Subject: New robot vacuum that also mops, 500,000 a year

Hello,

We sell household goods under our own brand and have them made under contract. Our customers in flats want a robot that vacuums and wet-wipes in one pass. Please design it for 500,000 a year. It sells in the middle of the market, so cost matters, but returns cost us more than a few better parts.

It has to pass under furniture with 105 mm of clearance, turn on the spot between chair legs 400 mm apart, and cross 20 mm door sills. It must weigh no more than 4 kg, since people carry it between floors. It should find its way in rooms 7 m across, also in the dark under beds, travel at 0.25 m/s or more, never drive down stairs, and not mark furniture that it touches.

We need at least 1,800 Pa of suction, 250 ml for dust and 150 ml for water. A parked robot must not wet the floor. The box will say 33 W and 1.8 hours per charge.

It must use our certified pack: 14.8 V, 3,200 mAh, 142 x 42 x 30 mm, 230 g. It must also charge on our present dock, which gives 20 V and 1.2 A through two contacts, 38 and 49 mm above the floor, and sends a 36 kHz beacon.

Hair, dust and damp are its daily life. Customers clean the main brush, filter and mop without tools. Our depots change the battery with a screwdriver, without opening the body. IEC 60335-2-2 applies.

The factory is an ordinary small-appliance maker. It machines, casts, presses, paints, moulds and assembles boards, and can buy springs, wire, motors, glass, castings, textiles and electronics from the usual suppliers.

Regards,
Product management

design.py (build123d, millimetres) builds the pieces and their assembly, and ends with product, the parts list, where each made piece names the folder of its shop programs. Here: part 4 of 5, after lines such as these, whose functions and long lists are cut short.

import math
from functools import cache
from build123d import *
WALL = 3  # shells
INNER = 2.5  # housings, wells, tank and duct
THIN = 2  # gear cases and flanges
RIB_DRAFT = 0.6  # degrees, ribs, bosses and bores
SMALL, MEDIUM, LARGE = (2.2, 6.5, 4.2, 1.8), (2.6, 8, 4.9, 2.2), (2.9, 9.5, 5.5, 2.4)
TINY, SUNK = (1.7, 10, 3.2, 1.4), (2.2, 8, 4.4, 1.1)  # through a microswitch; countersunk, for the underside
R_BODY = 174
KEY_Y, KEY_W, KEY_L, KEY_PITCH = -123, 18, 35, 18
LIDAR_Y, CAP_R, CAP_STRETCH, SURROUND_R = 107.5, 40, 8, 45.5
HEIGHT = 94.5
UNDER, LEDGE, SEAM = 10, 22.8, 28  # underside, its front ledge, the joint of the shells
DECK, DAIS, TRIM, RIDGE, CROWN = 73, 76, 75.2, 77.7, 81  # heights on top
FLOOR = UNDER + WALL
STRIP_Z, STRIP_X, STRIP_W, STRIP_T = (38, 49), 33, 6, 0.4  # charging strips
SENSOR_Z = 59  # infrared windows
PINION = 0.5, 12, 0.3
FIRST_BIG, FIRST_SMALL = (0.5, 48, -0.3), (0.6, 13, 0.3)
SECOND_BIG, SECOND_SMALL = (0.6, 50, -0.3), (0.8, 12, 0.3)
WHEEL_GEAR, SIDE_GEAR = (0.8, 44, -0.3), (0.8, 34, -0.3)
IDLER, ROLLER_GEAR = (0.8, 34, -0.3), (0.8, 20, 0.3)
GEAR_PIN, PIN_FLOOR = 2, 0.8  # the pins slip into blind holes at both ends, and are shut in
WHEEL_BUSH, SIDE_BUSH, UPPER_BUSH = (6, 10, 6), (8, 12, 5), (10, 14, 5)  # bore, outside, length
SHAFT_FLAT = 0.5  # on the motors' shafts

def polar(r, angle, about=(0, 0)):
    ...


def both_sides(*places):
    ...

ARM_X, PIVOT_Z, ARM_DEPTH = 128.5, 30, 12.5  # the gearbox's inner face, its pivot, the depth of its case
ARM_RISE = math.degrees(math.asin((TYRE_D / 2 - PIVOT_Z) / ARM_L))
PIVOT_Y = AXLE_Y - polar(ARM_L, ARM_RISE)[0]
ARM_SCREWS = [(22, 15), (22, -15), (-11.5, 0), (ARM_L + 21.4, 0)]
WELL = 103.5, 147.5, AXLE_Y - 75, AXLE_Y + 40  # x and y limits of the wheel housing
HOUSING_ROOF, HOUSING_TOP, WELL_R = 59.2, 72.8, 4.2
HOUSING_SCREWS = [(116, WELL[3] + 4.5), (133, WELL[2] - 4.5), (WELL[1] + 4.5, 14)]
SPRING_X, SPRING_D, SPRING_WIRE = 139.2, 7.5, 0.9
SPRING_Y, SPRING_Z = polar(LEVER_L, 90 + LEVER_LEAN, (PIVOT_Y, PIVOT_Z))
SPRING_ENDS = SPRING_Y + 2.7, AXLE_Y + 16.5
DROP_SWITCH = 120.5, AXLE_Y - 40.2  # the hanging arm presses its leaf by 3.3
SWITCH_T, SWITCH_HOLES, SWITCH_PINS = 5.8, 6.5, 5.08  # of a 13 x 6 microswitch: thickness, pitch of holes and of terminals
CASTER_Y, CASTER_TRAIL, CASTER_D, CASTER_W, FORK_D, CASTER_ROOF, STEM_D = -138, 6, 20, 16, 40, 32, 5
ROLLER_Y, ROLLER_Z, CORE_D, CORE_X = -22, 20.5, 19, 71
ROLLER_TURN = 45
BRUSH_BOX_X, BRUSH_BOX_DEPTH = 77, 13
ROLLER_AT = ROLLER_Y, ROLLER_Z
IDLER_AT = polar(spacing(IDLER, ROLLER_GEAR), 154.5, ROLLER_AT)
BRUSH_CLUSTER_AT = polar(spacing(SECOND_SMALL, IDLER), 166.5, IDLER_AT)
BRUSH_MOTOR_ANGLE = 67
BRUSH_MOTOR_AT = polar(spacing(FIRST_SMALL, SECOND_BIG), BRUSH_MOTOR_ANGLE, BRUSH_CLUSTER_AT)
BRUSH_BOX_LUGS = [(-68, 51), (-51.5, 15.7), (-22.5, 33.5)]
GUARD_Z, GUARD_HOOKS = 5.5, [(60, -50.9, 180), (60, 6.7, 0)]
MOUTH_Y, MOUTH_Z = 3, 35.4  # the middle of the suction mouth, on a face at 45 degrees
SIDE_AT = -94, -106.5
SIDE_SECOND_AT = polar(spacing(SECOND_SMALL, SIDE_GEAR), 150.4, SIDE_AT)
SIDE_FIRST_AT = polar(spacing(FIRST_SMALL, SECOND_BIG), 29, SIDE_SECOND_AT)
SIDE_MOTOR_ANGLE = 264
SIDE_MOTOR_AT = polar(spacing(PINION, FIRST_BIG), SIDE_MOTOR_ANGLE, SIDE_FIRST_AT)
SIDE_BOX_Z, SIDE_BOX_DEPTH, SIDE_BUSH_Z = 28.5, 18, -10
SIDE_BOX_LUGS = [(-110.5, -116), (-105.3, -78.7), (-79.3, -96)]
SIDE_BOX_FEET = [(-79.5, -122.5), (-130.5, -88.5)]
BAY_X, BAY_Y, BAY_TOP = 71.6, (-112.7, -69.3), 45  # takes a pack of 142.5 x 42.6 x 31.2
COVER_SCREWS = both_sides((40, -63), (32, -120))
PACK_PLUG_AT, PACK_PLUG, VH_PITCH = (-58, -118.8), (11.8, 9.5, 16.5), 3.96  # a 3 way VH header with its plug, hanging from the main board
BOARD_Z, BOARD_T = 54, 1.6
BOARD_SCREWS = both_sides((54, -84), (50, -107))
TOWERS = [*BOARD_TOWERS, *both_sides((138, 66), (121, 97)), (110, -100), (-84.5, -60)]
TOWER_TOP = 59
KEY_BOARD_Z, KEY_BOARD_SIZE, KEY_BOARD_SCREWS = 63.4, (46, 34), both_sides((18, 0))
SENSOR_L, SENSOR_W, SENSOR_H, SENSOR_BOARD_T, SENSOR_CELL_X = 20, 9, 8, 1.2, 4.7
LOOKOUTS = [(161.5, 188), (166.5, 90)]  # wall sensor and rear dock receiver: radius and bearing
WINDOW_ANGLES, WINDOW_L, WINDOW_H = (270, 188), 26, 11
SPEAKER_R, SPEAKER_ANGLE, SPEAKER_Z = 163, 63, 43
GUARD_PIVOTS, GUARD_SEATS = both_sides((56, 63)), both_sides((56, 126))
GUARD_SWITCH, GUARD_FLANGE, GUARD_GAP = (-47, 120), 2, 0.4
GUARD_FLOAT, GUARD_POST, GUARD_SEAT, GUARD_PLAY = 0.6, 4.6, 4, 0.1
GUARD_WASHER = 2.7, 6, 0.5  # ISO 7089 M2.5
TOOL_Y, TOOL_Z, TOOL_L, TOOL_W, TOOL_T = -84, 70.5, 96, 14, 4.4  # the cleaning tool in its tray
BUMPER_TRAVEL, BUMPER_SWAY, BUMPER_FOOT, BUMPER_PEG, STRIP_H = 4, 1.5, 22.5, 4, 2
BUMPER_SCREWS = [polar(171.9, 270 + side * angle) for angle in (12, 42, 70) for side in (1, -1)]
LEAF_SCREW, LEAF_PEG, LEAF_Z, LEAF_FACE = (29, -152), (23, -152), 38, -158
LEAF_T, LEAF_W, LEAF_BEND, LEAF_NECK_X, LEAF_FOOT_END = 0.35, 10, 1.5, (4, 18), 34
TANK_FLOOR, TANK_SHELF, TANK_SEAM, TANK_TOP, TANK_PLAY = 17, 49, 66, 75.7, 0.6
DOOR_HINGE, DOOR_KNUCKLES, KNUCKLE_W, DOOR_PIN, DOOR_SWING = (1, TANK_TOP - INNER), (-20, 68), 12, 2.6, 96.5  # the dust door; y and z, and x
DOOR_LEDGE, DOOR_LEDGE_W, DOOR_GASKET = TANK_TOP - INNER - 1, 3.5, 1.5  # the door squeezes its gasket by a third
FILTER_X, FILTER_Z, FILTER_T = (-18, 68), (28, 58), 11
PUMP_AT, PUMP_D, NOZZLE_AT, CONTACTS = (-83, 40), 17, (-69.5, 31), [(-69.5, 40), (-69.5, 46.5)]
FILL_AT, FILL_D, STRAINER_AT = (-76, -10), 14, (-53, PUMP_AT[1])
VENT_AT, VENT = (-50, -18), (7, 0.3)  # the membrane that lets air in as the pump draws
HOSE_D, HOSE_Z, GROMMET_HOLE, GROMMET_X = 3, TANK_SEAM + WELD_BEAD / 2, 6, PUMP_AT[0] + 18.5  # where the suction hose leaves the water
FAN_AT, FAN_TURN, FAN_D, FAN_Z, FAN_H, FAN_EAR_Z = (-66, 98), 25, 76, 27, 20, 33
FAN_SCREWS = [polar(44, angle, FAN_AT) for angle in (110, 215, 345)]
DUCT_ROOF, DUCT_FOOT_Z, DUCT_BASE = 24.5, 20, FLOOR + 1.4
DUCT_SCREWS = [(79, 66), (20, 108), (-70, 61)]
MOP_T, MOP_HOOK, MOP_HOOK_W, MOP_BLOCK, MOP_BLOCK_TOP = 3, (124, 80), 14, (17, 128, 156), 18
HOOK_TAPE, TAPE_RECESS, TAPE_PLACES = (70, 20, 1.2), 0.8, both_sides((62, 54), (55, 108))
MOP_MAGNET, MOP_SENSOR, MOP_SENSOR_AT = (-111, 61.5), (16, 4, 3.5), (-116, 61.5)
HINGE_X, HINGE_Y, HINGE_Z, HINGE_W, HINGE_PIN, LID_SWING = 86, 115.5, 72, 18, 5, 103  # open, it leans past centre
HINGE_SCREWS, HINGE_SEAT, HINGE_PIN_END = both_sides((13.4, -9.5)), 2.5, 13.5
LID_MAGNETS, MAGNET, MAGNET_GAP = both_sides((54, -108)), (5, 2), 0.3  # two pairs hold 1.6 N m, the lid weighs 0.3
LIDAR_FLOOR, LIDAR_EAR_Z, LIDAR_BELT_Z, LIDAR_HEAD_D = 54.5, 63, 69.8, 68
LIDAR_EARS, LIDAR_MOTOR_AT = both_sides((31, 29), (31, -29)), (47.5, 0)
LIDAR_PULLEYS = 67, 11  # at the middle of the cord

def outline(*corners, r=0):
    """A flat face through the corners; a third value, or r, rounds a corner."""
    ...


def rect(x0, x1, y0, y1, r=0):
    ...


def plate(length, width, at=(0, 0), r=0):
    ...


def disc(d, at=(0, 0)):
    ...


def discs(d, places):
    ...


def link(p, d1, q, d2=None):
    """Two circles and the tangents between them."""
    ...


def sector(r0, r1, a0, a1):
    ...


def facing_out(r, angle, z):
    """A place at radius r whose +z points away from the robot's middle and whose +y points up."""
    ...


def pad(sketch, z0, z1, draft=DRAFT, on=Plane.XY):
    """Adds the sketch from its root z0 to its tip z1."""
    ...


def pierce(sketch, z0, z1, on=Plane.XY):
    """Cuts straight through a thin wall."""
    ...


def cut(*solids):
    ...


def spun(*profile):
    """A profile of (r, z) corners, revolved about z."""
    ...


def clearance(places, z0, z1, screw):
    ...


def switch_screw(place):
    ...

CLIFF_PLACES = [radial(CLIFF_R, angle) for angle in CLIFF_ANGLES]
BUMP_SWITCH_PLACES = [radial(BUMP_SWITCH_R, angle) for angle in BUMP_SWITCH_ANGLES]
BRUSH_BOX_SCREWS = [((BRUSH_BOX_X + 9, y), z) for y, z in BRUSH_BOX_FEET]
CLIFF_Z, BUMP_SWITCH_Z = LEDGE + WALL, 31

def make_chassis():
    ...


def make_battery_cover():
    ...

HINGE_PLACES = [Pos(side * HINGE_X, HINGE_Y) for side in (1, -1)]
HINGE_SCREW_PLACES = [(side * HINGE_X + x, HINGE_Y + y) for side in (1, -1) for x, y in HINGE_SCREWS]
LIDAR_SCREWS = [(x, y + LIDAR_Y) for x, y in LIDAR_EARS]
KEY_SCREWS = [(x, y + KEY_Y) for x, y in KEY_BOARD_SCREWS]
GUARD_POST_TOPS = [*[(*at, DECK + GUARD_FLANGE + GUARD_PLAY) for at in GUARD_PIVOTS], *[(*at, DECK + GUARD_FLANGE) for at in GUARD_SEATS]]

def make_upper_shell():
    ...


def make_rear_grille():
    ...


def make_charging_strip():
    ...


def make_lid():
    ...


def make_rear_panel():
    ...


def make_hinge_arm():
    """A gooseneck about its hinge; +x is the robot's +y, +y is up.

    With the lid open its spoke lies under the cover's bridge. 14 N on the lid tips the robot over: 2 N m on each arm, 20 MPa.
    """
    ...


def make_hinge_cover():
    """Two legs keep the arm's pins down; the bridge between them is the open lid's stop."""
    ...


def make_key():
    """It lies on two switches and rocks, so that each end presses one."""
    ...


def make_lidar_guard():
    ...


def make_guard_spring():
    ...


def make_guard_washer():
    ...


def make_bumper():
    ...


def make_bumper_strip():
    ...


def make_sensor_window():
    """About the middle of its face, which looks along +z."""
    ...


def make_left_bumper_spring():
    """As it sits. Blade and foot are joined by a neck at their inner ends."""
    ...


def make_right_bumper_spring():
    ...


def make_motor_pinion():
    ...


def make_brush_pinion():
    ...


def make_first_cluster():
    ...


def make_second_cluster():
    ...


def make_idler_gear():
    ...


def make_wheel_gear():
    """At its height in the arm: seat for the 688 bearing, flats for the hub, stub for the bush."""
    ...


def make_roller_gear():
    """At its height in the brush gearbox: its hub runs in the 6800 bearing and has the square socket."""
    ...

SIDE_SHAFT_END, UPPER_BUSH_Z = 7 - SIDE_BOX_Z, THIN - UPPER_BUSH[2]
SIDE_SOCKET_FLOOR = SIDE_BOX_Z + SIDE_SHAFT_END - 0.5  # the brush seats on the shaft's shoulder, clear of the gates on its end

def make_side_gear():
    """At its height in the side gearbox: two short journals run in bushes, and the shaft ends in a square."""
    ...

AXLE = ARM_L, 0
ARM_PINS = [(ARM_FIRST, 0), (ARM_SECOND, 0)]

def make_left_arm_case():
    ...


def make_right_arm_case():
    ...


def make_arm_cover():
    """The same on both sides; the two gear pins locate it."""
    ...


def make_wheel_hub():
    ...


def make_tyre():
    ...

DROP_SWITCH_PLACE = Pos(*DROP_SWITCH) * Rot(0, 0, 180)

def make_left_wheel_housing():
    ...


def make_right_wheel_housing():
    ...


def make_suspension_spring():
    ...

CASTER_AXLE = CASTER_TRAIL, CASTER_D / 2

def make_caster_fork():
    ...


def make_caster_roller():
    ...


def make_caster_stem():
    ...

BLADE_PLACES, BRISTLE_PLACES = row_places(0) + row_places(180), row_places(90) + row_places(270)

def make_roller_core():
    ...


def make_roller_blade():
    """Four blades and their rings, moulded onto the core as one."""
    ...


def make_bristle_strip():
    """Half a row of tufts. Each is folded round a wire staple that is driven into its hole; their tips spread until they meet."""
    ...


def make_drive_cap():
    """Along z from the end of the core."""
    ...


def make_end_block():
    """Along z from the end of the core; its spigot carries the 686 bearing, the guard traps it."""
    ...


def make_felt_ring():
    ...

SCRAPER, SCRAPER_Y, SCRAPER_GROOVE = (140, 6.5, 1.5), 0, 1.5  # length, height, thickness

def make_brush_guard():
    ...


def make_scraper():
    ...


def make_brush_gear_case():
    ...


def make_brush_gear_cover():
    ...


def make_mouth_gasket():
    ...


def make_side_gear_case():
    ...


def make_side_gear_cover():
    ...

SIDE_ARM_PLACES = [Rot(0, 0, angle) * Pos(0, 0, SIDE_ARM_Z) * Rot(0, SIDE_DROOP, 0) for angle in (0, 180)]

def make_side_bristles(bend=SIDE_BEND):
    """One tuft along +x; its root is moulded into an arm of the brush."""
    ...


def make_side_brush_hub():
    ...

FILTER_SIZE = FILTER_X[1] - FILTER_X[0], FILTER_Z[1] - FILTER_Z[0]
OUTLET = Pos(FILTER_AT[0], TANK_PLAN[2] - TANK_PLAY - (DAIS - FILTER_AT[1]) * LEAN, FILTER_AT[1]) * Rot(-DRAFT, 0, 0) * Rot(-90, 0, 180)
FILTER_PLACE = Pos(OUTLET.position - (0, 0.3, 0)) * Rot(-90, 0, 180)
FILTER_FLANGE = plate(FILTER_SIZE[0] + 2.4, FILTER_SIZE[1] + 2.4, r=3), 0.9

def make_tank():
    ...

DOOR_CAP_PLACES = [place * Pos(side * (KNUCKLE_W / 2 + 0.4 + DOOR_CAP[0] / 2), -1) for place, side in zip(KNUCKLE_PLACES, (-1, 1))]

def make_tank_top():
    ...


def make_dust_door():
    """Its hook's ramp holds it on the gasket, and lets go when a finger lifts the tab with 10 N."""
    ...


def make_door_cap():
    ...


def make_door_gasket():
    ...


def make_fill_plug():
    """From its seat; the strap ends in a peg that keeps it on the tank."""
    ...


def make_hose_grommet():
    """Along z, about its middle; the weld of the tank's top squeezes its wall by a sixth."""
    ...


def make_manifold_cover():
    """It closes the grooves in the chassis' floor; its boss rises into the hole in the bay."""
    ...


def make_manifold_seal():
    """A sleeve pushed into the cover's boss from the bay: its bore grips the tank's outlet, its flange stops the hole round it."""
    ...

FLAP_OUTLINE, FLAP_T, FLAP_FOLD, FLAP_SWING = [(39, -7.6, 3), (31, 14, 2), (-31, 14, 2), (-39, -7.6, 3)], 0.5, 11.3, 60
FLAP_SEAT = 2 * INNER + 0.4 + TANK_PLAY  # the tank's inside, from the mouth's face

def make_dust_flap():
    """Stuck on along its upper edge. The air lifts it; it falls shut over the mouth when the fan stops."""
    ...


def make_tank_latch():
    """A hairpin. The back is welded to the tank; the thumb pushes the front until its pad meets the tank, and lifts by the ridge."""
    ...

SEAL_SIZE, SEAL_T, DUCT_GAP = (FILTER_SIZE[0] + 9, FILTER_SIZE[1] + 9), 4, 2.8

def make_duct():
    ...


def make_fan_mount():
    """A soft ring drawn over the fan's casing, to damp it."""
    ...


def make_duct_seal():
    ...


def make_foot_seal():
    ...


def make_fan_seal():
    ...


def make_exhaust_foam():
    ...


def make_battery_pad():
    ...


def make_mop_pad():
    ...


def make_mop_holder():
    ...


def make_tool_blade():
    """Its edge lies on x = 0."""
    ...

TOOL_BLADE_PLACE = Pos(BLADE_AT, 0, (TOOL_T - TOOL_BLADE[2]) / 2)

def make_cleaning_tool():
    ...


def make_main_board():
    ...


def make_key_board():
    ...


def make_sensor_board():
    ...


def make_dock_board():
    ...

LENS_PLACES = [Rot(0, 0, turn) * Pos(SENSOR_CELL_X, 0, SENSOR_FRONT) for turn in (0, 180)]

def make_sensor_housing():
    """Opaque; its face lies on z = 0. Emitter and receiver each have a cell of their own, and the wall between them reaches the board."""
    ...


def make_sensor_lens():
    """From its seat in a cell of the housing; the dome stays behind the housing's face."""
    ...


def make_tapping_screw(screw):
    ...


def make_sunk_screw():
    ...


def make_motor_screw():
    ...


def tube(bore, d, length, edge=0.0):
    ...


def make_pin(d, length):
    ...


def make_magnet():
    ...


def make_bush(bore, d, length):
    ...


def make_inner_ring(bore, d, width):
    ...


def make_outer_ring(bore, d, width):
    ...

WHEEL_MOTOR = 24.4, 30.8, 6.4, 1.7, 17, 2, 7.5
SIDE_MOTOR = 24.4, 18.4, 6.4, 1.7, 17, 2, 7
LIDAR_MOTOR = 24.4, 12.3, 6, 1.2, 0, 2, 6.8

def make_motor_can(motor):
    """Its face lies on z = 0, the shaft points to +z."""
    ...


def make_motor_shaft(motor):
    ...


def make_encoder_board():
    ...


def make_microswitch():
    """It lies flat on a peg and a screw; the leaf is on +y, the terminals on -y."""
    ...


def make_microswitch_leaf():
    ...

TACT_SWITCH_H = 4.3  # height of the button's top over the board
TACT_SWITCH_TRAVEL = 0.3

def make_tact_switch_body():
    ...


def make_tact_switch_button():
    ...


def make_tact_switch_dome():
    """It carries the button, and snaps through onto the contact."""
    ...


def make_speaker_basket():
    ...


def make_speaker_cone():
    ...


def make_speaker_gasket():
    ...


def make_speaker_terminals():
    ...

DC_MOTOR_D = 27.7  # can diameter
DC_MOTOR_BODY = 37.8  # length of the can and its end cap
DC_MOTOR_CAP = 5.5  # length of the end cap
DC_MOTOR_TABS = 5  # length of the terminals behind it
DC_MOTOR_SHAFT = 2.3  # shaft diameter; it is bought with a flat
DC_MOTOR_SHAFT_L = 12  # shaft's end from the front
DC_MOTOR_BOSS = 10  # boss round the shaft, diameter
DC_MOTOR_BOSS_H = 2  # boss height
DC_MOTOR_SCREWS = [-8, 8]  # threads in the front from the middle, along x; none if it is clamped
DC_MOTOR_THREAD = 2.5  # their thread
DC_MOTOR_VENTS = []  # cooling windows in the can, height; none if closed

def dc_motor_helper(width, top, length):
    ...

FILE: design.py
def make_dc_motor_motor():
    top = Align.CENTER, Align.CENTER, Align.MAX
    with BuildPart() as motor:
        add(dc_motor_helper(DC_MOTOR_D, 0, DC_MOTOR_BODY - DC_MOTOR_CAP))
        fillet(motor.faces().sort_by(Axis.Z)[-1].edges(), 0.9)  # the can is drawn from sheet
        add(dc_motor_helper(DC_MOTOR_D - 1, DC_MOTOR_CAP - DC_MOTOR_BODY, DC_MOTOR_CAP))  # plastic end cap
        Cylinder(DC_MOTOR_BOSS / 2, DC_MOTOR_BOSS_H, align=(Align.CENTER, Align.CENTER, Align.MIN))
        Cylinder(DC_MOTOR_SHAFT / 2 + 0.02, 2 * DC_MOTOR_BOSS_H + 2, mode=Mode.SUBTRACT)
        with Locations((0, 0, -DC_MOTOR_BODY)):
            Cylinder(DC_MOTOR_BOSS / 2, DC_MOTOR_TABS / 2, align=top)  # rear bearing
        with Locations((-DC_MOTOR_D * 0.33, 0, -DC_MOTOR_BODY), (DC_MOTOR_D * 0.33, 0, -DC_MOTOR_BODY)):
            Box(0.4, DC_MOTOR_D * 0.1, DC_MOTOR_TABS, align=top)  # terminals
        for x in DC_MOTOR_SCREWS:
            with Locations((x, 0, 0)):
                Cylinder(DC_MOTOR_THREAD / 2, 8, mode=Mode.SUBTRACT)
        for high in DC_MOTOR_VENTS:
            with Locations((0, DC_MOTOR_D / 2, -high), (0, -DC_MOTOR_D / 2, -high)):
                Box(DC_MOTOR_D * 0.35, 4, high, mode=Mode.SUBTRACT)
    return motor.part


def make_dc_motor_shaft():
    with BuildPart() as shaft:
        with Locations((0, 0, -DC_MOTOR_BOSS_H - 0.9)):
            Cylinder(DC_MOTOR_SHAFT / 2, DC_MOTOR_SHAFT_L + DC_MOTOR_BOSS_H + 0.9, align=(Align.CENTER, Align.CENTER, Align.MIN))
        chamfer(shaft.edges().group_by(Axis.Z)[-1], 0.2)
        pierce(rect(DC_MOTOR_SHAFT / 2 - SHAFT_FLAT, 5, -5, 5), 2.3, DC_MOTOR_SHAFT_L)
    return shaft.part


BATTERY = 142, 42, 30


@cache
def make_battery():
    length, width, height = BATTERY
    with BuildPart() as pack:
        pad(plate(width, height, (0, height / 2), 8), -length / 2, length / 2, 0, Plane.YZ)
        fillet(pack.faces().filter_by(Axis.X).edges(), 1.5)
    return pack.part


PUMP_L = 34


@cache
def make_pump():
    with BuildPart() as pump:
        add(spun((0, 0), (PUMP_D / 2, 0), (PUMP_D / 2, 12), (7.7, 12), (7.7, 19), (PUMP_D / 2, 19), (PUMP_D / 2, PUMP_L - 6), (0, PUMP_L - 6)))
        pad(discs(3, both_sides((4, 0))), PUMP_L - 6, PUMP_L, 0)
        pierce(discs(1.6, both_sides((4, 0))), PUMP_L - 5, PUMP_L)
    return pump.part


@cache
def make_strainer():
    with BuildPart() as strainer:
        add(spun((0, 0), (4.5, 0), (4.5, 6, 1), (1.5, 6), (1.5, 11), (0.8, 11), (0.8, 2), (0, 2)))
        for side in (Plane.XZ, Plane.YZ):
            pierce(plate(2.6, 1.8, (0, 3.7)), -5, 5, side)  # mesh windows
    return strainer.part


VALVE_L = 17


@cache
def make_check_valve():
    """Its socket is pushed onto the tank's outlet. It stays shut up to 5 kPa, eight times the head of a full tank."""
    with BuildPart() as valve:
        add(spun((1.74, 0), (2.8, 0), (2.8, VALVE_L - 5.5), (1.5, VALVE_L - 5), (1.5, VALVE_L), (0.8, VALVE_L), (0.8, 5), (1.56, 5)))
    return valve.part

@cache
def make_vent_membrane():
    return tube(0, *VENT)


@cache
def make_hook_tape():
    with BuildPart() as tape:
        pad(plate(*HOOK_TAPE[:2], r=2), 0, -HOOK_TAPE[2], 0)
    return tape.part


@cache
def make_mop_sensor():
    with BuildPart() as sensor:
        pad(plate(*MOP_SENSOR[:2], r=0.5), 0, MOP_SENSOR[2], 0)
    return sensor.part


@cache
def make_contact_rivet():
    """Its flat head is the contact; its tail is rolled over inside the tank."""
    with BuildPart() as rivet:
        add(spun((0, 0), (2.25, 0), (2.25, 0.6), (1.5, 0.6), (1.5, INNER), (2.1, INNER), (2.1, INNER + 0.8, 0.4), (0, INNER + 0.8)))
    return rivet.part


@cache
def make_pogo_pin():
    """Pressed flush by the tank's contact at z = 0, which also drives its flange onto its seat."""
    with BuildPart() as pin:
        add(spun((0, 0), (0.9, 0), (0.9, -0.3), (2, -0.3), (2, -0.8), (1.5, -0.8), (1.5, -THIN - 0.2), (1.2, -THIN - 0.5), (0.6, -THIN - 0.5), (0.6, -THIN - 1.8), (0, -THIN - 1.8)))
    return pin.part


@cache
def make_filter():
    """Its outer face lies on z = 0: pleats in a frame, with a ramped barb at each end and a bar to pull it by."""
    length, height = FILTER_SIZE
    with BuildPart() as part:
        pad(plate(length - 0.2, height - 0.2, r=2), 0, -FILTER_T, 0)
        pad(FILTER_FLANGE[0], 0, -FILTER_FLANGE[1], 0)
        pierce(plate(length - 4, height - 4), 0, -FILTER_T)
        folds = [(-length / 2 + 1.5 + k * (length - 3) / 32, -4.5 if k % 2 else 0.5 - FILTER_T) for k in range(33)]
        pad(outline(*folds, *[(x, z + 1.2) for x, z in folds[::-1]]), -height / 2 + 1, height / 2 - 1, 0, Plane.XZ)
        pad(plate(1.6, height - 2), 0, -3, 0)
        pad([outline(*[(side * (length / 2 + x), z) for x, z in ((-0.5, -1.9), (0.4, -2.8), (-0.5, -5.3))]) for side in (1, -1)], -5, 5, 0, Plane.XZ)
    return part.part


FAN_EARS = [polar(44, math.degrees(math.atan2(y - FAN_AT[1], x - FAN_AT[0])) - FAN_TURN) for x, y in FAN_SCREWS]
FAN_NOZZLE = 24, 42  # its middle across, its length


@cache
def make_fan_housing():
    """From its underside; the air enters below and leaves toward +y."""
    def volute(t):
        return disc(FAN_D - 2 * t) + rect(FAN_NOZZLE[0] - 13.5 + t, FAN_NOZZLE[0] + 13.5 - t, 0, FAN_NOZZLE[1] + t)

    ear = FAN_EAR_Z - FAN_Z
    with BuildPart() as fan:
        pad(volute(0), 0, FAN_H, 0)
        pad([link(at, 7, (0.75 * at[0], 0.75 * at[1]), 10) for at in FAN_EARS], ear, ear + THIN, 0)
        pierce(volute(1.5), 1.5, FAN_H - 1.5)
        pierce(disc(32), 0, 2)
        clearance(FAN_EARS, ear, ear + THIN, MEDIUM)
        pad(disc(22), FAN_H - 1.5, FAN_H - 7, 0)  # stator and bearing tube
        pad(discs(5, [polar(14, angle) for angle in (30, 150, 270)]), FAN_H, FAN_H + 2, 0)
        pierce(disc(3.04), FAN_H - 7, FAN_H - 1)
    return fan.part


@cache
def make_fan_impeller():
    with BuildPart() as impeller:
        add(spun((0, 8), (4, 8), (13.5, 11.5), (13.5, 16), (30, 16), (30, 17.2), (12, 17.2), (12, 12.5), (1.5, 12.5), (1.5, FAN_H - 1.1), (0, FAN_H - 1.1)))
        add(spun((15, 2.2), (16.2, 2.2), (18, 5), (30, 7.5), (30, 8.7), (17, 6)))
        pad([Rot(0, 0, angle) * Pos(13.5, 13) * sector(17, 18, 255, 322) & disc(59.6) for angle in range(0, 360, 40)], 7.6, 16.2, 0)
    return impeller.part


@cache
def make_fan_driver():
    with BuildPart() as driver:
        pad(outline(*[polar(19.5, angle) for angle in range(0, 360, 60)], r=4), FAN_H + 2, FAN_H + 3.2, 0)
        pad(outline(*[polar(20, angle) for angle in (30, 150, 270)], r=4), FAN_H + 3.2, FAN_H + 4.2, 0)  # motor plate
        pad(disc(7), FAN_H + 4.2, FAN_H + 6, 0)
        pad(plate(10, 5, (0, 13.5)), FAN_H + 3.2, FAN_H + 7, 0)  # plug
    return driver.part


LIDAR_BEARING, LIDAR_BEARING_Z, LIDAR_BASE_TOP = (25, 37, 7), 60, 67


@cache
def make_lidar_base():
    with BuildPart() as base:
        pad(disc(70), 58, LIDAR_BASE_TOP, 0)
        pad([link(at, 7, (0.6 * at[0], 0.6 * at[1]), 12) for at in LIDAR_EARS], LIDAR_EAR_Z, LIDAR_EAR_Z + THIN, 0)
        pad(link((20, 0), 38, LIDAR_MOTOR_AT, 26), LIDAR_BASE_TOP - THIN, LIDAR_BASE_TOP, 0)
        pierce(disc(LIDAR_BEARING[1]), LIDAR_BEARING_Z, LIDAR_BASE_TOP)
        pierce(disc(32), LIDAR_BEARING_Z - 1, LIDAR_BASE_TOP)
        pierce(disc(64) - disc(44), 61, LIDAR_BASE_TOP)
        pad([Rot(0, 0, angle) * sector(26, 27.5, 0, 12) for angle in range(0, 360, 24)], 61, LIDAR_BASE_TOP - 1, 0)  # toothed ring that gives the angle
        pierce(disc(LIDAR_MOTOR[2], LIDAR_MOTOR_AT), 60, 70)
        clearance(LIDAR_EARS, LIDAR_EAR_Z, LIDAR_EAR_Z + THIN, MEDIUM)
    return base.part


@cache
def make_lidar_board():
    with BuildPart() as board:
        pad(disc(54), 58, 56.8, 0)
        pad(plate(12, 6, (-14, -5)), 56.8, 47.5, 0)  # plug
    return board.part


def belt_groove(d):
    return Pos(0, 0, LIDAR_BELT_Z) * Solid.make_torus(d / 2, 0.76)


@cache
def make_lidar_head():
    r, low, high = LIDAR_HEAD_D / 2, LIDAR_BASE_TOP + 0.6, HEIGHT - 3.5
    with BuildPart() as head:
        add(spun((0, LIDAR_BEARING_Z), (12.5, LIDAR_BEARING_Z), (12.5, LIDAR_BASE_TOP), (14, LIDAR_BASE_TOP), (14, low), (r, low), (r, high, 1.5), (0, high)))
        cut(belt_groove(LIDAR_PULLEYS[0]))
        pierce([disc(5, (-13, 85.5)), disc(7, (12, 85.5))], 24, 40, Plane.XZ)  # laser and camera
    return head.part


@cache
def make_lidar_pulley():
    with BuildPart() as pulley:
        pad(disc(LIDAR_PULLEYS[1] + 1.2) - disc(LIDAR_MOTOR[5]), LIDAR_BELT_Z - 2, LIDAR_BELT_Z + 2, 0)
        cut(belt_groove(LIDAR_PULLEYS[1]))
    return pulley.part


@cache
def make_lidar_belt():
    path = (Pos(0, 0, LIDAR_BELT_Z) * link((0, 0), LIDAR_PULLEYS[0], LIDAR_MOTOR_AT, LIDAR_PULLEYS[1])).outer_wire()
    with BuildPart() as belt:
        with BuildSketch(Plane(path @ 0, z_dir=path % 0)):
            Circle(0.75)
        sweep(path=path)
    return belt.part


PH, PICO, PLUG_OUT = "Plug", "Small plug", 2.5
PLUG_SIZES = {PH: (2, 3.9, 7.6, 4.8), PICO: (1.25, 3, 5.5, 3.5)}  # JST PH and Molex PicoBlade: pitch, width beyond the pins, depth, height


@cache
def make_plug(series, ways):
    """A keyed side-entry socket with its plug in it; the socket's mouth lies on y = 0 and looks to +y."""
    pitch, beyond, depth, height = PLUG_SIZES[series]
    half = (pitch * (ways - 1) + beyond) / 2
    with BuildPart() as plug:
        pad(rect(-half, half, -depth, 0), 0, height, 0)
        pad(rect(0.55 - half, half - 0.55, 0, PLUG_OUT), 0.5, height - 0.5, 0)
        pad(rect(-0.6, 0.6, 0, PLUG_OUT), height - 0.5, height, 0)  # key
    return plug.part


@cache
def make_battery_plug():
    """A top-entry header of 3.96 pitch with its latched plug on it, hanging from z = 0."""
    length, width, height = PACK_PLUG
    with BuildPart() as plug:
        pad(rect(-length / 2, length / 2, -width / 2, width / 2 - 2), 0, -height, 0)
        pad(rect(-3, 3, 0, width / 2), 0, 3 - height, 0)  # latch
    return plug.part


# ======== Places
FLIP = Rot(180, 0, 0)
ARMS = [Plane((side * ARM_X, PIVOT_Y, PIVOT_Z), (0, *polar(1, ARM_RISE)), (side, 0, 0)).location for side in (1, -1)]
BRUSH_BOX = Plane.YZ.offset(BRUSH_BOX_X).location
SIDE_BOX = Pos(0, 0, SIDE_BOX_Z)
ROLLER_AXIS = Pos(0, ROLLER_Y, ROLLER_Z)
ROLLER = ROLLER_AXIS * Rot(ROLLER_TURN, 0, 0)
CASTER = Pos(0, CASTER_Y)
FAN = Pos(*FAN_AT, FAN_Z) * Rot(0, 0, FAN_TURN)
LIDAR = Pos(0, LIDAR_Y)
MOUTH = Pos(0, MOUTH_Y, MOUTH_Z) * Rot(-45, 0, 180)
SPEAKER = facing_out(SPEAKER_R, SPEAKER_ANGLE, SPEAKER_Z) * Rot(RIB_DRAFT, 0, 0)
SIDE_TURN = 138.6
SENSORS = [place * Pos(0, 0, CLIFF_Z) for place in CLIFF_PLACES] + [facing_out(r, angle, SENSOR_Z) * FLIP for r, angle in LOOKOUTS]
SWITCHES = [Pos(0, 0, HOUSING_ROOF) * DROP_SWITCH_PLACE, Pos(-DROP_SWITCH[0], DROP_SWITCH[1], HOUSING_ROOF + SWITCH_T) * FLIP,
            BUMP_SWITCH_PLACES[0] * Pos(0, 0, BUMP_SWITCH_Z + SWITCH_T) * Rot(0, 180, 0), BUMP_SWITCH_PLACES[1] * Pos(0, 0, BUMP_SWITCH_Z)]
SWITCH_SCREWS = [*[(*at, HOUSING_ROOF) for at in both_sides(switch_screw(DROP_SWITCH_PLACE))], *[(*switch_screw(place), BUMP_SWITCH_Z) for place in BUMP_SWITCH_PLACES]]
BATTERY_AT = 0, sum(BAY_Y) / 2

SOCKETS = {
    "left wheel": (PH, 7, (72, -77), 0), "charger": (PH, 3, (72, -90), 0), "speaker": (PICO, 2, (72, -97.3), 0), "rear receiver": (PH, 4, (72, -105.5), 0),
    "left cliff": (PH, 4, (72, -117), 0), "left bumper": (PICO, 2, (65.6, -130.8), -53.13), "left front cliff": (PH, 4, (57.6, -136.8), -53.13),
    "keys": (PICO, 4, (-24, -150), -90), "right front cliff": (PH, 4, (-57.6, -136.8), -126.87), "right bumper": (PICO, 2, (-65.6, -130.8), -126.87),
    "right cliff": (PH, 4, (-72, -117), 180), "wall sensor": (PH, 4, (-72, -102), 180), "side brush": (PH, 2, (-72, -92), 180), "lidar": (PH, 5, (-72, -78), 180),
    "right wheel": (PH, 7, (-55.4, -69), 90), "fan and mop": (PH, 6, (-39.4, -69), 90), "pump": (PH, 3, (-27, -69), 90), "guard switch": (PICO, 2, (-19.5, -69), 90),
    "main brush": (PH, 2, (20, -69), 90)}
KEY_SOCKET = PH, 4, (-15, -KEY_BOARD_SIZE[1] / 2), -90


def socket_place(socket, z):
    *_, at, way = socket
    return Pos(*at, z) * Rot(0, 0, way - 90)


PLUGS = {name: socket_place(socket, BOARD_Z + BOARD_T) for name, socket in SOCKETS.items()}
PLUGS["key board"] = Pos(0, KEY_Y) * socket_place(KEY_SOCKET, KEY_BOARD_Z + BOARD_T)
PLUG_KINDS = {**{name: socket[:2] for name, socket in SOCKETS.items()}, "key board": KEY_SOCKET[:2]}
PLUGS_OF = {kind: [name for name in PLUGS if PLUG_KINDS[name] == kind] for kind in PLUG_KINDS.values()}


def plug_copy(name):
    series, ways = PLUG_KINDS[name]
    return f"{series} {ways} way-{PLUGS_OF[series, ways].index(name) + 1}"


def in_mesh(turn, *stages):
    """The turn of each gear of a train, from the output back; a stage is (place, gear, the driver's place, the driver)."""
    turns = [turn]
    for at, gear, driver_at, driver in stages:
        way = math.degrees(math.atan2(driver_at[1] - at[1], driver_at[0] - at[0]))
        turns.append(way + 180 - (180 - (way - turns[-1]) * gear[1]) / driver[1])
    return [Pos(*at) * Rot(0, 0, turn) for at, turn in zip([stages[0][0], *(stage[2] for stage in stages)], turns)]


WHEEL_TRAIN = in_mesh(0, (AXLE, WHEEL_GEAR, ARM_PINS[1], SECOND_SMALL), (ARM_PINS[1], SECOND_BIG, ARM_PINS[0], FIRST_SMALL), (ARM_PINS[0], FIRST_BIG, (0, 0), PINION))
SIDE_TRAIN = in_mesh(SIDE_TURN, (SIDE_AT, SIDE_GEAR, SIDE_SECOND_AT, SECOND_SMALL), (SIDE_SECOND_AT, SECOND_BIG, SIDE_FIRST_AT, FIRST_SMALL),
                     (SIDE_FIRST_AT, FIRST_BIG, SIDE_MOTOR_AT, PINION))
BRUSH_TRAIN = in_mesh(ROLLER_TURN, (ROLLER_AT, ROLLER_GEAR, IDLER_AT, IDLER), (IDLER_AT, IDLER, BRUSH_CLUSTER_AT, SECOND_SMALL),
                      (BRUSH_CLUSTER_AT, SECOND_BIG, BRUSH_MOTOR_AT, FIRST_SMALL))
WHEEL_MOTORS = [arm * Rot(0, 0, 90) for arm in ARMS]
SIDE_MOTOR_FACE = SIDE_BOX * Pos(0, 0, SIDE_BOX_DEPTH + THIN)
SIDE_MOTOR_PLACE = SIDE_MOTOR_FACE * Pos(*SIDE_MOTOR_AT) * Rot(0, 0, SIDE_MOTOR_ANGLE + 90) * FLIP
BRUSH_MOTOR_PLACE = BRUSH_BOX * Pos(*BRUSH_MOTOR_AT) * Rot(0, 0, BRUSH_MOTOR_ANGLE + 90)
LIDAR_MOTOR_PLACE = LIDAR * Pos(*LIDAR_MOTOR_AT, LIDAR_BASE_TOP - THIN)
MOTOR_SCREWS = [*[(place, WHEEL_MOTOR[4]) for place in WHEEL_MOTORS], (SIDE_MOTOR_PLACE, SIDE_MOTOR[4]), (BRUSH_MOTOR_PLACE, 2 * DC_MOTOR_SCREWS[1])]
TACT_SWITCHES = [*[Pos(0, KEY_Y + way * KEY_PITCH / 2, KEY_BOARD_Z + BOARD_T) for way in (-1, 1)], Pos(*GUARD_SWITCH, DECK - TACT_SWITCH_H) * Rot(0, 0, 90)]
GUARD_TIP = round(math.degrees((GUARD_GAP + TACT_SWITCH_TRAVEL) / (GUARD_SWITCH[1] - GUARD_PIVOTS[0][1])), 2)  # until the switch is home
TOOL = Pos(0, TOOL_Y, TOOL_Z)
WHEEL_BEARING, DRIVE_BEARING, END_BEARING = (8, 16, 5), (10, 19, 5), (6, 13, 5)  # 688, 6800, 686


# ======== Words for the product's sheet
UP, DOWN, LEFT, RIGHT, FRONT, REAR = [0, 0, 1], [0, 0, -1], [1, 0, 0], [-1, 0, 0], [0, -1, 0], [0, 1, 0]
SIDES = [("left", 1, 1), ("right", 2, -1)]  # name, number of its copies, sign of x


def spot(place, *offset):
    return [round(v, 3) for v in (place * Pos(*offset) if offset else place).position]


def way_of(place, *direction):
    return [round(v, 5) for v in (place * Pos(*direction)).position - place.position]


def copies(name, *numbers):
    return [f"{name}-{n}" for n in numbers]


def span(name, first, last):
    return copies(name, *range(first, last + 1))


def put(names, way=None, travel=40):
    names = [names] if isinstance(names, str) else names
    return {"put": names, "from": way, "travel": travel} if way else {"put": names}


def made(name, material, finish, **more):
    return {name: {"folder": name.lower().replace(" ", "_"), "material": material, "finish": finish, **more}}


def bought(name, what, material, finish, grams, **more):
    return {name: {"bought": what, "material": material, "finish": finish, "grams": grams, **more}}


def motor_threads(pitch, depth=3.5):
    return [{"male": False, "d": 2.5, "pitch": 0.45, "from": [x, 0, 0], "to": [x, 0, -depth]} for x in (-pitch / 2, pitch / 2)]


def hinge(name, on, at, axis, **more):
    return {"name": name, "type": "hinge", "on": on, "moves": name, "at": list(at), "axis": axis, **more}


def geared(follows, drive, gear, driver, between):
    return {"follows": follows, "drive": drive, "ratio": -driver[1] / gear[1], "between": between}


CORE, THIN_CORE = 0.9, 0.7  # AWG 26 and 30
TWIN, FOUR_CORES, FIVE_CORES = ("white", "black"), ("red", "black", "yellow", "blue"), ("red", "black", "yellow", "blue", "green")


def lead(d, colours, *corners, on="frame", to=None, ends=()):
    """Wires laid as one bundle along straight runs, bent at each corner to 3.3 diameters.

    to: the body that the end lies on. ends: the terminals that the wires fan out to, along the last run.
    """
    points = [Vector(*corner) for corner in corners]
    ways = [(b - a).normalized() for a, b in zip(points, points[1:])]
    ring = d / 2 / math.sin(math.pi / len(colours)) if len(colours) > 1 else 0
    across = Plane((0, 0, 0), z_dir=ways[0]).x_dir if abs(ways[0].Z) > 0.9 else ways[0].cross(Vector(UP))
    through = [(points[0], ways[0], across)]
    for corner, inward, outward in zip(points[1:], ways, ways[1:]):
        bend = inward.get_angle(outward)
        reach = max((3.3 * d + ring) * math.tan(math.radians(bend / 2)), 2)
        through.append((corner - inward * reach, inward, across))
        across = across.rotate(Axis((0, 0, 0), inward.cross(outward)), bend)
        through.append((corner + outward * reach, outward, across))
    through.append((points[-1], ways[-1], across))
    through = [entry for entry, after in zip(through, through[1:]) if (after[0] - entry[0]).dot(entry[1]) > 0.5] + through[-1:]
    bodies = [on] * (len(through) - 1) + [to or on]
    wires = [{"d": d, "finish": f"{colour} plastic",
              "through": [[body, [round(v, 2) for v in at + ring * side.rotate(Axis((0, 0, 0), way), 360 * k / len(colours))], [round(v, 3) for v in way]]
                          for body, (at, way, side) in zip(bodies, through)]} for k, colour in enumerate(colours)]
    for wire, end in zip(wires, ends):
        wire["through"][-1][1] = [round(v, 2) for v in end]
    return wires


def out_of(plug, run, across=0):
    """The first straight of a lead, from the back of its plug."""
    height = PLUG_SIZES[PLUG_KINDS[plug][0]][3]
    return [spot(PLUGS[plug], across, PLUG_OUT + length, height / 2) for length in (0, run)]


def terminal(place, motor, way, out=0):
    return spot(place, 0, way * 0.33 * motor[0], -motor[1] - 2.5 - out)


def switch_pin(k, pin, along=0.0, up=0.6):
    """On top of a microswitch's terminal: pin 1 is the common one, 0 the one that closes."""
    x, y, z = spot(SWITCHES[k], pin * SWITCH_PINS, along - 3.4, SWITCH_T / 2)
    return x, y, z + up


def round_wheel(sign, z):
    """The way round the front outer corner of a wheel housing."""
    return [(sign * 142, -81, z), (sign * 152, -71.5, z)]


def past_wheel(sign, z):
    """The run along the outside of a wheel housing, to the rear."""
    return [*round_wheel(sign, z), (sign * 152, WELL[3] + 6, z), (sign * 116, WELL[3] + 14, z)]


def onto_sensor(k, run):
    """The last straight of a lead, to the solder pads on the back of a sensor's board."""
    return [spot(SENSORS[k], 0, 0, SENSOR_H + SENSOR_BOARD_T + out) for out in (run, 0)]


def wheel_steps(side, k, sign):
    out, inward = [sign, 0, 0], [-sign, 0, 0]
    return [{"group": f"{side} motor", "steps": [put([f"Wheel motor-{k}", f"Wheel motor shaft-{k}", f"Encoder board-{k}"])]},
            {"group": f"{side} cover", "steps": [put(f"Arm cover-{k}"), put(f"Wheel bush-{k}", inward, 15)]},
            {"group": f"{side} wheel", "steps": [put(f"Wheel hub-{k}"), put(f"Tyre-{k}", inward, 25)]},
            {"group": f"{side} arm", "steps": [
                put(f"{side.title()} arm case-1"), put(span("Gear pin", 2 * k - 1, 2 * k), out, 25), put([f"Wheel bearing outer-{k}", f"Wheel bearing inner-{k}"], out, 25),
                put(f"@{side} motor", inward, 45), put(span("Motor screw", 2 * k - 1, 2 * k), out, 20), put(f"Motor pinion-{k}", out, 20),
                put(f"First cluster-{k}", out, 20), put(f"Wheel gear-{k}", out, 35), put(f"Second cluster-{k}", out, 20), put(f"@{side} cover", out, 15),
                put(span("Arm screw", 4 * k - 3, 4 * k), out, 15), put(f"@{side} wheel", inward, 25), put(f"Wheel screw-{k}", inward, 20)]},
            {"group": f"{side} housing", "steps": [put(f"{side.title()} wheel housing-1"), put([f"Microswitch-{k}", f"Microswitch leaf-{k}"], UP, 15),
                                                   put(f"Switch screw-{k}", UP, 25)]}]


if __name__ == "__main__":
    tiny, small, medium, large = (make_tapping_screw(screw) for screw in (TINY, SMALL, MEDIUM, LARGE))
    assembly = Compound(children=[
        Pos() * make_chassis(),  # Chassis-1
        Pos() * make_upper_shell(),  # Upper shell-1
        *[Pos(*at, TOWER_TOP - THIN) * FLIP * large for at in TOWERS],  # Shell screw
        Pos() * make_rear_grille(),  # Rear grille-1
        *[Pos(0, 0, z) * make_charging_strip() for z in STRIP_Z],  # Charging strip
        Pos() * make_lid(),  # Lid-1
        *[Pos(0, 0, HINGE_Z) * place * Plane.YZ.location * make_hinge_arm() for place in HINGE_PLACES],  # Hinge arm
        *[Pos(0, 0, HINGE_Z) * place * make_hinge_cover() for place in HINGE_PLACES],  # Hinge cover
        *[Pos(*at, HINGE_Z + HINGE_SEAT) * medium for at in HINGE_SCREW_PLACES],  # Hinge screw
        *[Pos(*at, z) * make_magnet() for z in (DAIS + MAGNET_GAP, DAIS - MAGNET[1]) for at in LID_MAGNETS],  # Magnet
        Pos() * make_rear_panel(),  # Rear panel-1
        Pos(0, KEY_Y) * make_key(),  # Key-1
        Pos(0, KEY_Y, KEY_BOARD_Z) * make_key_board(),  # Key board-1
        *[place * make_tact_switch_body() for place in TACT_SWITCHES],  # Tact switch
        *[place * make_tact_switch_button() for place in TACT_SWITCHES],  # Tact switch button
        *[place * make_tact_switch_dome() for place in TACT_SWITCHES],  # Tact switch dome
        *[Pos(*at, KEY_BOARD_Z) * FLIP * medium for at in KEY_SCREWS],  # Key board screw
        TOOL * make_cleaning_tool(),  # Cleaning tool-1
        TOOL * TOOL_BLADE_PLACE * make_tool_blade(),  # Tool blade-1
        # Bumper
        Pos() * make_bumper(),  # Bumper-1
        Pos() * make_bumper_strip(),  # Bumper strip-1
        *[Pos(*at, BUMPER_FOOT - STRIP_H) * FLIP * make_sunk_screw() for at in BUMPER_SCREWS],  # Bumper screw
        *[facing_out(R_BODY, angle, SENSOR_Z) * make_sensor_window() for angle in WINDOW_ANGLES],  # Sensor window
        Pos(0, 0, LEAF_Z) * make_left_bumper_spring(),  # Left bumper spring-1
        Pos(0, 0, LEAF_Z) * make_right_bumper_spring(),  # Right bumper spring-1
        *[Pos(*at, LEAF_Z + LEAF_T) * small for at in both_sides(LEAF_SCREW)],  # Spring screw
        *[place * make_microswitch() for place in SWITCHES],  # Microswitch
        *[place * make_microswitch_leaf() for place in SWITCHES],  # Microswitch leaf
        *[Pos(x, y, z + SWITCH_T) * tiny for x, y, z in SWITCH_SCREWS],  # Switch screw
        # Wheel modules
        ARMS[0] * make_left_arm_case(),  # Left arm case-1
        ARMS[1] * make_right_arm_case(),  # Right arm case-1
        *[arm * make_arm_cover() for arm in ARMS],  # Arm cover
        *[arm * Pos(*at, ARM_DEPTH + THIN - 0.6) * small for arm in ARMS for at in ARM_SCREWS],  # Arm screw
        *[place * make_motor_can(WHEEL_MOTOR) for place in WHEEL_MOTORS],  # Wheel motor
        *[arm * WHEEL_TRAIN[3] * make_motor_shaft(WHEEL_MOTOR) for arm in ARMS],  # Wheel motor shaft
        *[place * make_encoder_board() for place in WHEEL_MOTORS],  # Encoder board
        *[place * Pos(*at, THIN) * make_motor_screw() for place, pitch in MOTOR_SCREWS for at in both_sides((pitch / 2, 0))],  # Motor screw
        *[arm * WHEEL_TRAIN[3] * Pos(0, 0, 2.5) * make_motor_pinion() for arm in ARMS],  # Motor pinion
        *[arm * WHEEL_TRAIN[2] * Pos(0, 0, 3.2) * make_first_cluster() for arm in ARMS],  # First cluster
        *[arm * WHEEL_TRAIN[1] * Pos(0, 0, 12.2) * FLIP * make_second_cluster() for arm in ARMS],  # Second cluster
        *[arm * WHEEL_TRAIN[0] * make_wheel_gear() for arm in ARMS],  # Wheel gear
        *[arm * Pos(*at, PIN_FLOOR) * make_pin(GEAR_PIN, 14) for arm in ARMS for at in ARM_PINS],  # Gear pin
        *[arm * Pos(*AXLE, -4) * make_outer_ring(*WHEEL_BEARING) for arm in ARMS],  # Wheel bearing outer
        *[arm * Pos(*AXLE, -4) * make_inner_ring(*WHEEL_BEARING) for arm in ARMS],  # Wheel bearing inner
        *[arm * Pos(*AXLE, 8.2) * make_bush(*WHEEL_BUSH) for arm in ARMS],  # Wheel bush
        *[arm * WHEEL_TRAIN[0] * make_wheel_hub() for arm in ARMS],  # Wheel hub
        *[arm * WHEEL_TRAIN[0] * make_tyre() for arm in ARMS],  # Tyre
        *[arm * Pos(*AXLE, -15.2) * FLIP * large for arm in ARMS],  # Wheel screw
        Pos() * make_left_wheel_housing(),  # Left wheel housing-1
        Pos() * make_right_wheel_housing(),  # Right wheel housing-1
        *[Pos(*at, PIVOT_Z + WALL) * large for at in both_sides(*HOUSING_SCREWS)],  # Housing screw
        *[Pos(side * SPRING_X, SPRING_ENDS[0], SPRING_Z) * Rot(-90, 0, 0) * make_suspension_spring() for side in (1, -1)],  # Suspension spring
        # Caster
        CASTER * make_caster_fork(),  # Caster fork-1
        CASTER * make_caster_stem(),  # Caster stem-1
        CASTER * Pos(0, *CASTER_AXLE) * Rot(0, 90, 0) * make_caster_roller(),  # Caster roller-1
        CASTER * Pos(-15, *CASTER_AXLE) * Rot(0, 90, 0) * make_pin(3, 30),  # Caster axle-1
        # Side brush
        SIDE_BOX * make_side_gear_case(),  # Side gear case-1
        SIDE_BOX * make_side_gear_cover(),  # Side gear cover-1
        *[SIDE_MOTOR_FACE * Pos(*at) * small for at in SIDE_BOX_LUGS],  # Side cover screw
        *[SIDE_BOX * Pos(*at, THIN) * medium for at in SIDE_BOX_FEET],  # Side gearbox screw
        SIDE_MOTOR_PLACE * make_motor_can(SIDE_MOTOR),  # Side motor-1
        SIDE_MOTOR_FACE * SIDE_TRAIN[3] * FLIP * make_motor_shaft(SIDE_MOTOR),  # Side motor shaft-1
        SIDE_BOX * SIDE_TRAIN[3] * Pos(0, 0, 17.5) * FLIP * make_motor_pinion(),  # Motor pinion-3
        SIDE_BOX * SIDE_TRAIN[2] * Pos(0, 0, 17.1) * FLIP * make_first_cluster(),  # First cluster-3
        SIDE_BOX * SIDE_TRAIN[1] * Pos(0, 0, 12.1) * FLIP * make_second_cluster(),  # Second cluster-3
        SIDE_BOX * SIDE_TRAIN[0] * make_side_gear(),  # Side gear-1
        *[SIDE_BOX * Pos(*at, PIN_FLOOR) * make_pin(GEAR_PIN, 18) for at in (SIDE_FIRST_AT, SIDE_SECOND_AT)],  # Long gear pin
        SIDE_BOX * Pos(*SIDE_AT, SIDE_BUSH_Z) * make_bush(*SIDE_BUSH),  # Side bush-1
        SIDE_BOX * Pos(*SIDE_AT, UPPER_BUSH_Z) * make_bush(*UPPER_BUSH),  # Upper bush-1
        SIDE_TRAIN[0] * make_side_brush_hub(),  # Side brush hub-1
        *[SIDE_TRAIN[0] * place * make_side_bristles() for place in SIDE_ARM_PLACES],  # Side bristles
        Pos(*SIDE_AT, SIDE_SOCKET_FLOOR - 1.6) * FLIP * small,  # Side brush screw-1
        # Main brush
        BRUSH_BOX * make_brush_gear_case(),  # Brush gear case-1
        BRUSH_BOX * make_brush_gear_cover(),  # Brush gear cover-1
        *[BRUSH_BOX * Pos(*at, BRUSH_BOX_DEPTH + THIN - 0.6) * small for at in BRUSH_BOX_LUGS],  # Brush cover screw
        *[Pos(*at, z + INNER) * medium for at, z in BRUSH_BOX_SCREWS],  # Brush gearbox screw
        BRUSH_MOTOR_PLACE * make_dc_motor_motor(),  # Brush motor-1
        BRUSH_BOX * BRUSH_TRAIN[3] * make_dc_motor_shaft(),  # Brush motor shaft-1
        BRUSH_BOX * BRUSH_TRAIN[3] * Pos(0, 0, 2.6) * make_brush_pinion(),  # Brush pinion-1
        BRUSH_BOX * BRUSH_TRAIN[2] * Pos(0, 0, 3.05) * make_second_cluster(),  # Second cluster-4
        BRUSH_BOX * BRUSH_TRAIN[1] * Pos(0, 0, 7.5) * make_idler_gear(),  # Idler gear-1
        BRUSH_BOX * BRUSH_TRAIN[0] * make_roller_gear(),  # Roller gear-1
        *[BRUSH_BOX * Pos(*at, PIN_FLOOR) * make_pin(GEAR_PIN, 14) for at in (BRUSH_CLUSTER_AT, IDLER_AT)],  # Gear pin
        BRUSH_BOX * Pos(*ROLLER_AT, 1) * make_outer_ring(*DRIVE_BEARING),  # Drive bearing outer-1
        BRUSH_BOX * Pos(*ROLLER_AT, 1) * make_inner_ring(*DRIVE_BEARING),  # Drive bearing inner-1
        ROLLER * make_roller_core(),  # Roller core-1
        ROLLER * make_roller_blade(),  # Roller blade-1
        *[ROLLER * place * make_bristle_strip() for place in BRISTLE_PLACES],  # Bristle strip
        ROLLER * Plane.YZ.offset(CORE_X).location * make_drive_cap(),  # Drive cap-1
        ROLLER * Plane.YZ.offset(CORE_X + THIN).location * make_felt_ring(),  # Felt ring-1
        ROLLER * Plane.YZ.offset(-CORE_X).location * make_outer_ring(*END_BEARING),  # End bearing outer-1
        ROLLER * Plane.YZ.offset(-CORE_X).location * make_inner_ring(*END_BEARING),  # End bearing inner-1
        ROLLER_AXIS * Plane.YZ.offset(-CORE_X).location * FLIP * make_end_block(),  # End block-1
        Pos() * make_brush_guard(),  # Brush guard-1
        Pos(0, SCRAPER_Y + SCRAPER[2] / 2, GUARD_Z + SCRAPER_GROOVE) * Rot(90, 0, 0) * make_scraper(),  # Scraper-1
        MOUTH * make_mouth_gasket(),  # Mouth gasket-1
        # Tank and mop
        Pos() * make_tank(),  # Tank-1
        Pos() * make_tank_top(),  # Tank top-1
        Pos() * make_dust_door(),  # Dust door-1

        *[Pos(0, 0, DOOR_HINGE[1]) * place * make_door_cap() for place in DOOR_CAP_PLACES],  # Door cap
        Pos(0, 0, DOOR_LEDGE) * make_door_gasket(),  # Door gasket-1
        Pos(*FILL_AT, TANK_TOP - 3) * make_fill_plug(),  # Fill plug-1
        Pos(*VENT_AT, TANK_TOP - 0.5) * make_vent_membrane(),  # Vent membrane-1
        Pos() * make_tank_latch(),  # Tank latch-1
        FILTER_PLACE * make_filter(),  # Filter-1
        Pos(*PUMP_AT, TANK_FLOOR + INNER) * make_pump(),  # Pump-1
        Pos(*STRAINER_AT, TANK_FLOOR + INNER) * make_strainer(),  # Strainer-1
        Pos(*NOZZLE_AT, TANK_FLOOR + INNER + 1) * make_check_valve(),  # Check valve-1
        Pos(GROMMET_X, PUMP_AT[1], HOSE_Z) * Rot(0, 90, 0) * make_hose_grommet(),  # Hose grommet-1
        Pos() * make_dust_flap(),  # Dust flap-1
        Pos() * make_manifold_cover(),  # Manifold cover-1
        Pos(*NOZZLE_AT) * make_manifold_seal(),  # Manifold seal-1
        *[Pos(*at, TANK_FLOOR) * make_contact_rivet() for at in CONTACTS],  # Tank contact
        *[Pos(*at, TANK_FLOOR) * make_pogo_pin() for at in CONTACTS],  # Pogo pin
        Pos() * make_mop_holder(),  # Mop holder-1
        *[Pos(*at, MOP_T + TAPE_RECESS) * make_hook_tape() for at in TAPE_PLACES],  # Hook tape
        Pos() * make_mop_pad(),  # Mop pad-1
        Pos(*MOP_MAGNET, UNDER - 0.3 - MAGNET[1]) * make_magnet(),  # Magnet-5
        Pos(*MOP_SENSOR_AT, FLOOR) * make_mop_sensor(),  # Mop sensor-1
        # Air
        Pos() * make_duct(),  # Duct-1
        *[Pos(*at, DUCT_FOOT_Z + THIN) * medium for at in DUCT_SCREWS],  # Duct screw
        OUTLET * Pos(0, 0, DUCT_GAP - SEAL_T) * make_duct_seal(),  # Duct seal-1
        Pos(0, 0, FLOOR) * make_foot_seal(),  # Foot seal-1
        Pos(*FAN_AT, DUCT_ROOF) * make_fan_seal(),  # Fan seal-1
        FAN * make_fan_housing(),  # Fan housing-1
        FAN * make_fan_mount(),  # Fan mount-1
        FAN * make_fan_impeller(),  # Fan impeller-1
        FAN * Rot(0, 0, 120) * make_fan_driver(),  # Fan driver-1
        *[Pos(*at, FAN_EAR_Z + THIN) * medium for at in FAN_SCREWS],  # Fan screw
        FAN * Pos(*FAN_NOZZLE, FAN_H / 2) * Rot(-90, 0, 0) * make_exhaust_foam(),  # Exhaust foam-1
        # Lidar
        LIDAR * make_lidar_base(),  # Lidar base-1
        LIDAR * make_lidar_board(),  # Lidar board-1
        LIDAR * make_lidar_head(),  # Lidar head-1
        LIDAR * Pos(0, 0, LIDAR_BEARING_Z) * make_outer_ring(*LIDAR_BEARING),  # Lidar bearing outer-1
        LIDAR * Pos(0, 0, LIDAR_BEARING_Z) * make_inner_ring(*LIDAR_BEARING),  # Lidar bearing inner-1
        LIDAR_MOTOR_PLACE * make_motor_can(LIDAR_MOTOR),  # Lidar motor-1
        LIDAR_MOTOR_PLACE * make_motor_shaft(LIDAR_MOTOR),  # Lidar motor shaft-1
        LIDAR * Pos(*LIDAR_MOTOR_AT) * make_lidar_pulley(),  # Lidar pulley-1
        LIDAR * make_lidar_belt(),  # Lidar belt-1
        *[Pos(*at, LIDAR_EAR_Z + THIN) * medium for at in LIDAR_SCREWS],  # Lidar screw
        LIDAR * make_lidar_guard(),  # Lidar guard-1
        *[Pos(*at, DECK - GUARD_SEAT) * make_guard_spring() for at in GUARD_SEATS],  # Guard spring
        *[Pos(*at) * make_guard_washer() for at in GUARD_POST_TOPS],  # Guard washer
        *[Pos(*at) * Pos(0, 0, GUARD_WASHER[2]) * small for at in GUARD_POST_TOPS],  # Guard screw
        # Electrics
        Pos(0, 0, BOARD_Z) * make_main_board(),  # Main board-1
        *[Pos(*at, BOARD_Z + BOARD_T) * medium for at in BOARD_SCREWS],  # Board screw
        *[PLUGS[name] * make_plug(PH, 2) for name in PLUGS_OF[PH, 2]],  # Plug 2 way
        *[PLUGS[name] * make_plug(PH, 3) for name in PLUGS_OF[PH, 3]],  # Plug 3 way
        *[PLUGS[name] * make_plug(PH, 4) for name in PLUGS_OF[PH, 4]],  # Plug 4 way
        PLUGS["lidar"] * make_plug(PH, 5),  # Plug 5 way-1
        PLUGS["fan and mop"] * make_plug(PH, 6),  # Plug 6 way-1
        *[PLUGS[name] * make_plug(PH, 7) for name in PLUGS_OF[PH, 7]],  # Plug 7 way
        *[PLUGS[name] * make_plug(PICO, 2) for name in PLUGS_OF[PICO, 2]],  # Small plug 2 way
        PLUGS["keys"] * make_plug(PICO, 4),  # Small plug 4 way-1
        Pos(*PACK_PLUG_AT, BOARD_Z) * make_battery_plug(),  # Battery plug-1
        *[place * make_sensor_housing() for place in SENSORS],  # Sensor housing
        *[place * seat * make_sensor_lens() for place in SENSORS[:5] for seat in LENS_PLACES],  # Sensor lens
        *[place * Pos(0, 0, SENSOR_H + SENSOR_BOARD_T) * FLIP * make_sensor_board() for place in SENSORS[:5]],  # Sensor board
        SENSORS[5] * Pos(0, 0, SENSOR_H + SENSOR_BOARD_T) * FLIP * make_dock_board(),  # Dock board-1
        SPEAKER * make_speaker_basket(),  # Speaker basket-1
        SPEAKER * make_speaker_cone(),  # Speaker cone-1
        SPEAKER * make_speaker_gasket(),  # Speaker gasket-1
        SPEAKER * make_speaker_terminals(),  # Speaker terminals-1
        Pos(*BATTERY_AT, FLOOR) * make_battery(),  # Battery-1
        Pos(*BATTERY_AT, FLOOR + BATTERY[2]) * make_battery_pad(),  # Battery pad-1
        Pos() * make_battery_cover(),  # Battery cover-1
        *[Pos(*at, UNDER) * FLIP * make_sunk_screw() for at in COVER_SCREWS],  # Cover screw
    ])

    GLOSS, BLACK, GREY, WHITE = "#1c1c1d plastic", "#202022 plastic", "#4a4c50 plastic", "white plastic"
    POM = "acetal (POM)"
    WHEEL_UNIT = "brushed DC motor 370, 12 V, 5600 rpm, 2.6 mN m, stall 1.2 A, flatted shaft, with magnetic encoder"
    SIDE_UNIT = "brushed DC motor 310, 12 V, 7500 rpm, 1.1 mN m, stall 0.7 A, flatted shaft"
    BRUSH_UNIT = "small brushed DC motor 385, 12 V, 9500 rpm, flatted shaft"
    FAN_UNIT = "brushless DC motor with centrifugal fan and driver, 14.4 V 20 W, 17000 rpm, 2100 Pa"
    LIDAR_UNIT = "triangulation lidar with its DC motor and belt, 5 V 2 W, 360 degrees, 8 m, laser class 1"
    SWITCH_UNIT = "subminiature microswitch with leaf lever, 13 x 6, 1 A, trips after 2 mm of 4"
    TACT_UNIT = "tactile switch 6 x 6 x 4.3, surface mount, 1.6 N"
    SPEAKER_UNIT = "small loudspeaker 28 x 5, 8 ohm, 0.5 W"
    SPEAKER_PARTS = [f"Speaker {part}-1" for part in ("basket", "cone", "gasket", "terminals")]
    LIDAR_PARTS = [f"Lidar {part}-1" for part in ("base", "board", "head", "bearing outer", "bearing inner", "motor", "motor shaft", "pulley", "belt")]
    BOARD_PLUGS = [plug_copy(name) for name in PLUGS if name != "key board"]
    SENSOR_PARTS = [*[[*span("Sensor lens", 2 * k - 1, 2 * k), f"Sensor board-{k}"] for k in range(1, 6)], ["Dock board-1"]]
    side_axes = [spot(SIDE_BOX * place) for place in SIDE_TRAIN]
    brush_axes = [spot(BRUSH_BOX * place) for place in BRUSH_TRAIN]
    wheel_x, pins_y = WHEEL_MOTOR[1] + 2.8, switch_pin(0, 0)[1]
    pads_x, pads = ARM_X - WHEEL_MOTOR[1] - 2.05, [1.4 * k for k in (-2, -1, 2, 1, 0)]  # on the back of an encoder's board
    flap_fold = spot(MOUTH, 0, FLAP_FOLD, FLAP_SEAT + FLAP_T)

    product = {
        "name": "Robot vacuum mop",
        "yearly": 500000,
        "pieces": {
            **made("Chassis", "ABS", BLACK), **made("Upper shell", "ABS", BLACK), **made("Rear grille", "ABS", BLACK), **made("Battery cover", "ABS", BLACK),
            **made("Lid", "ABS", GLOSS), **made("Rear panel", "ABS", GLOSS), **made("Hinge arm", "PC-ABS", BLACK), **made("Hinge cover", POM, BLACK),
            **made("Key", "PC", "#333335 plastic"), **made("Lidar guard", "PC-ABS", "#262628 plastic"), **made("Charging strip", "brass C260", "nickel", set=True),
            **made("Bumper", "ABS", BLACK), **made("Bumper strip", "ABS", BLACK), **made("Sensor window", "PC", "#14090c plastic"),
            **made("Left bumper spring", "stainless spring steel 301", "stainless steel", flexible=True),
            **made("Right bumper spring", "stainless spring steel 301", "stainless steel", flexible=True),
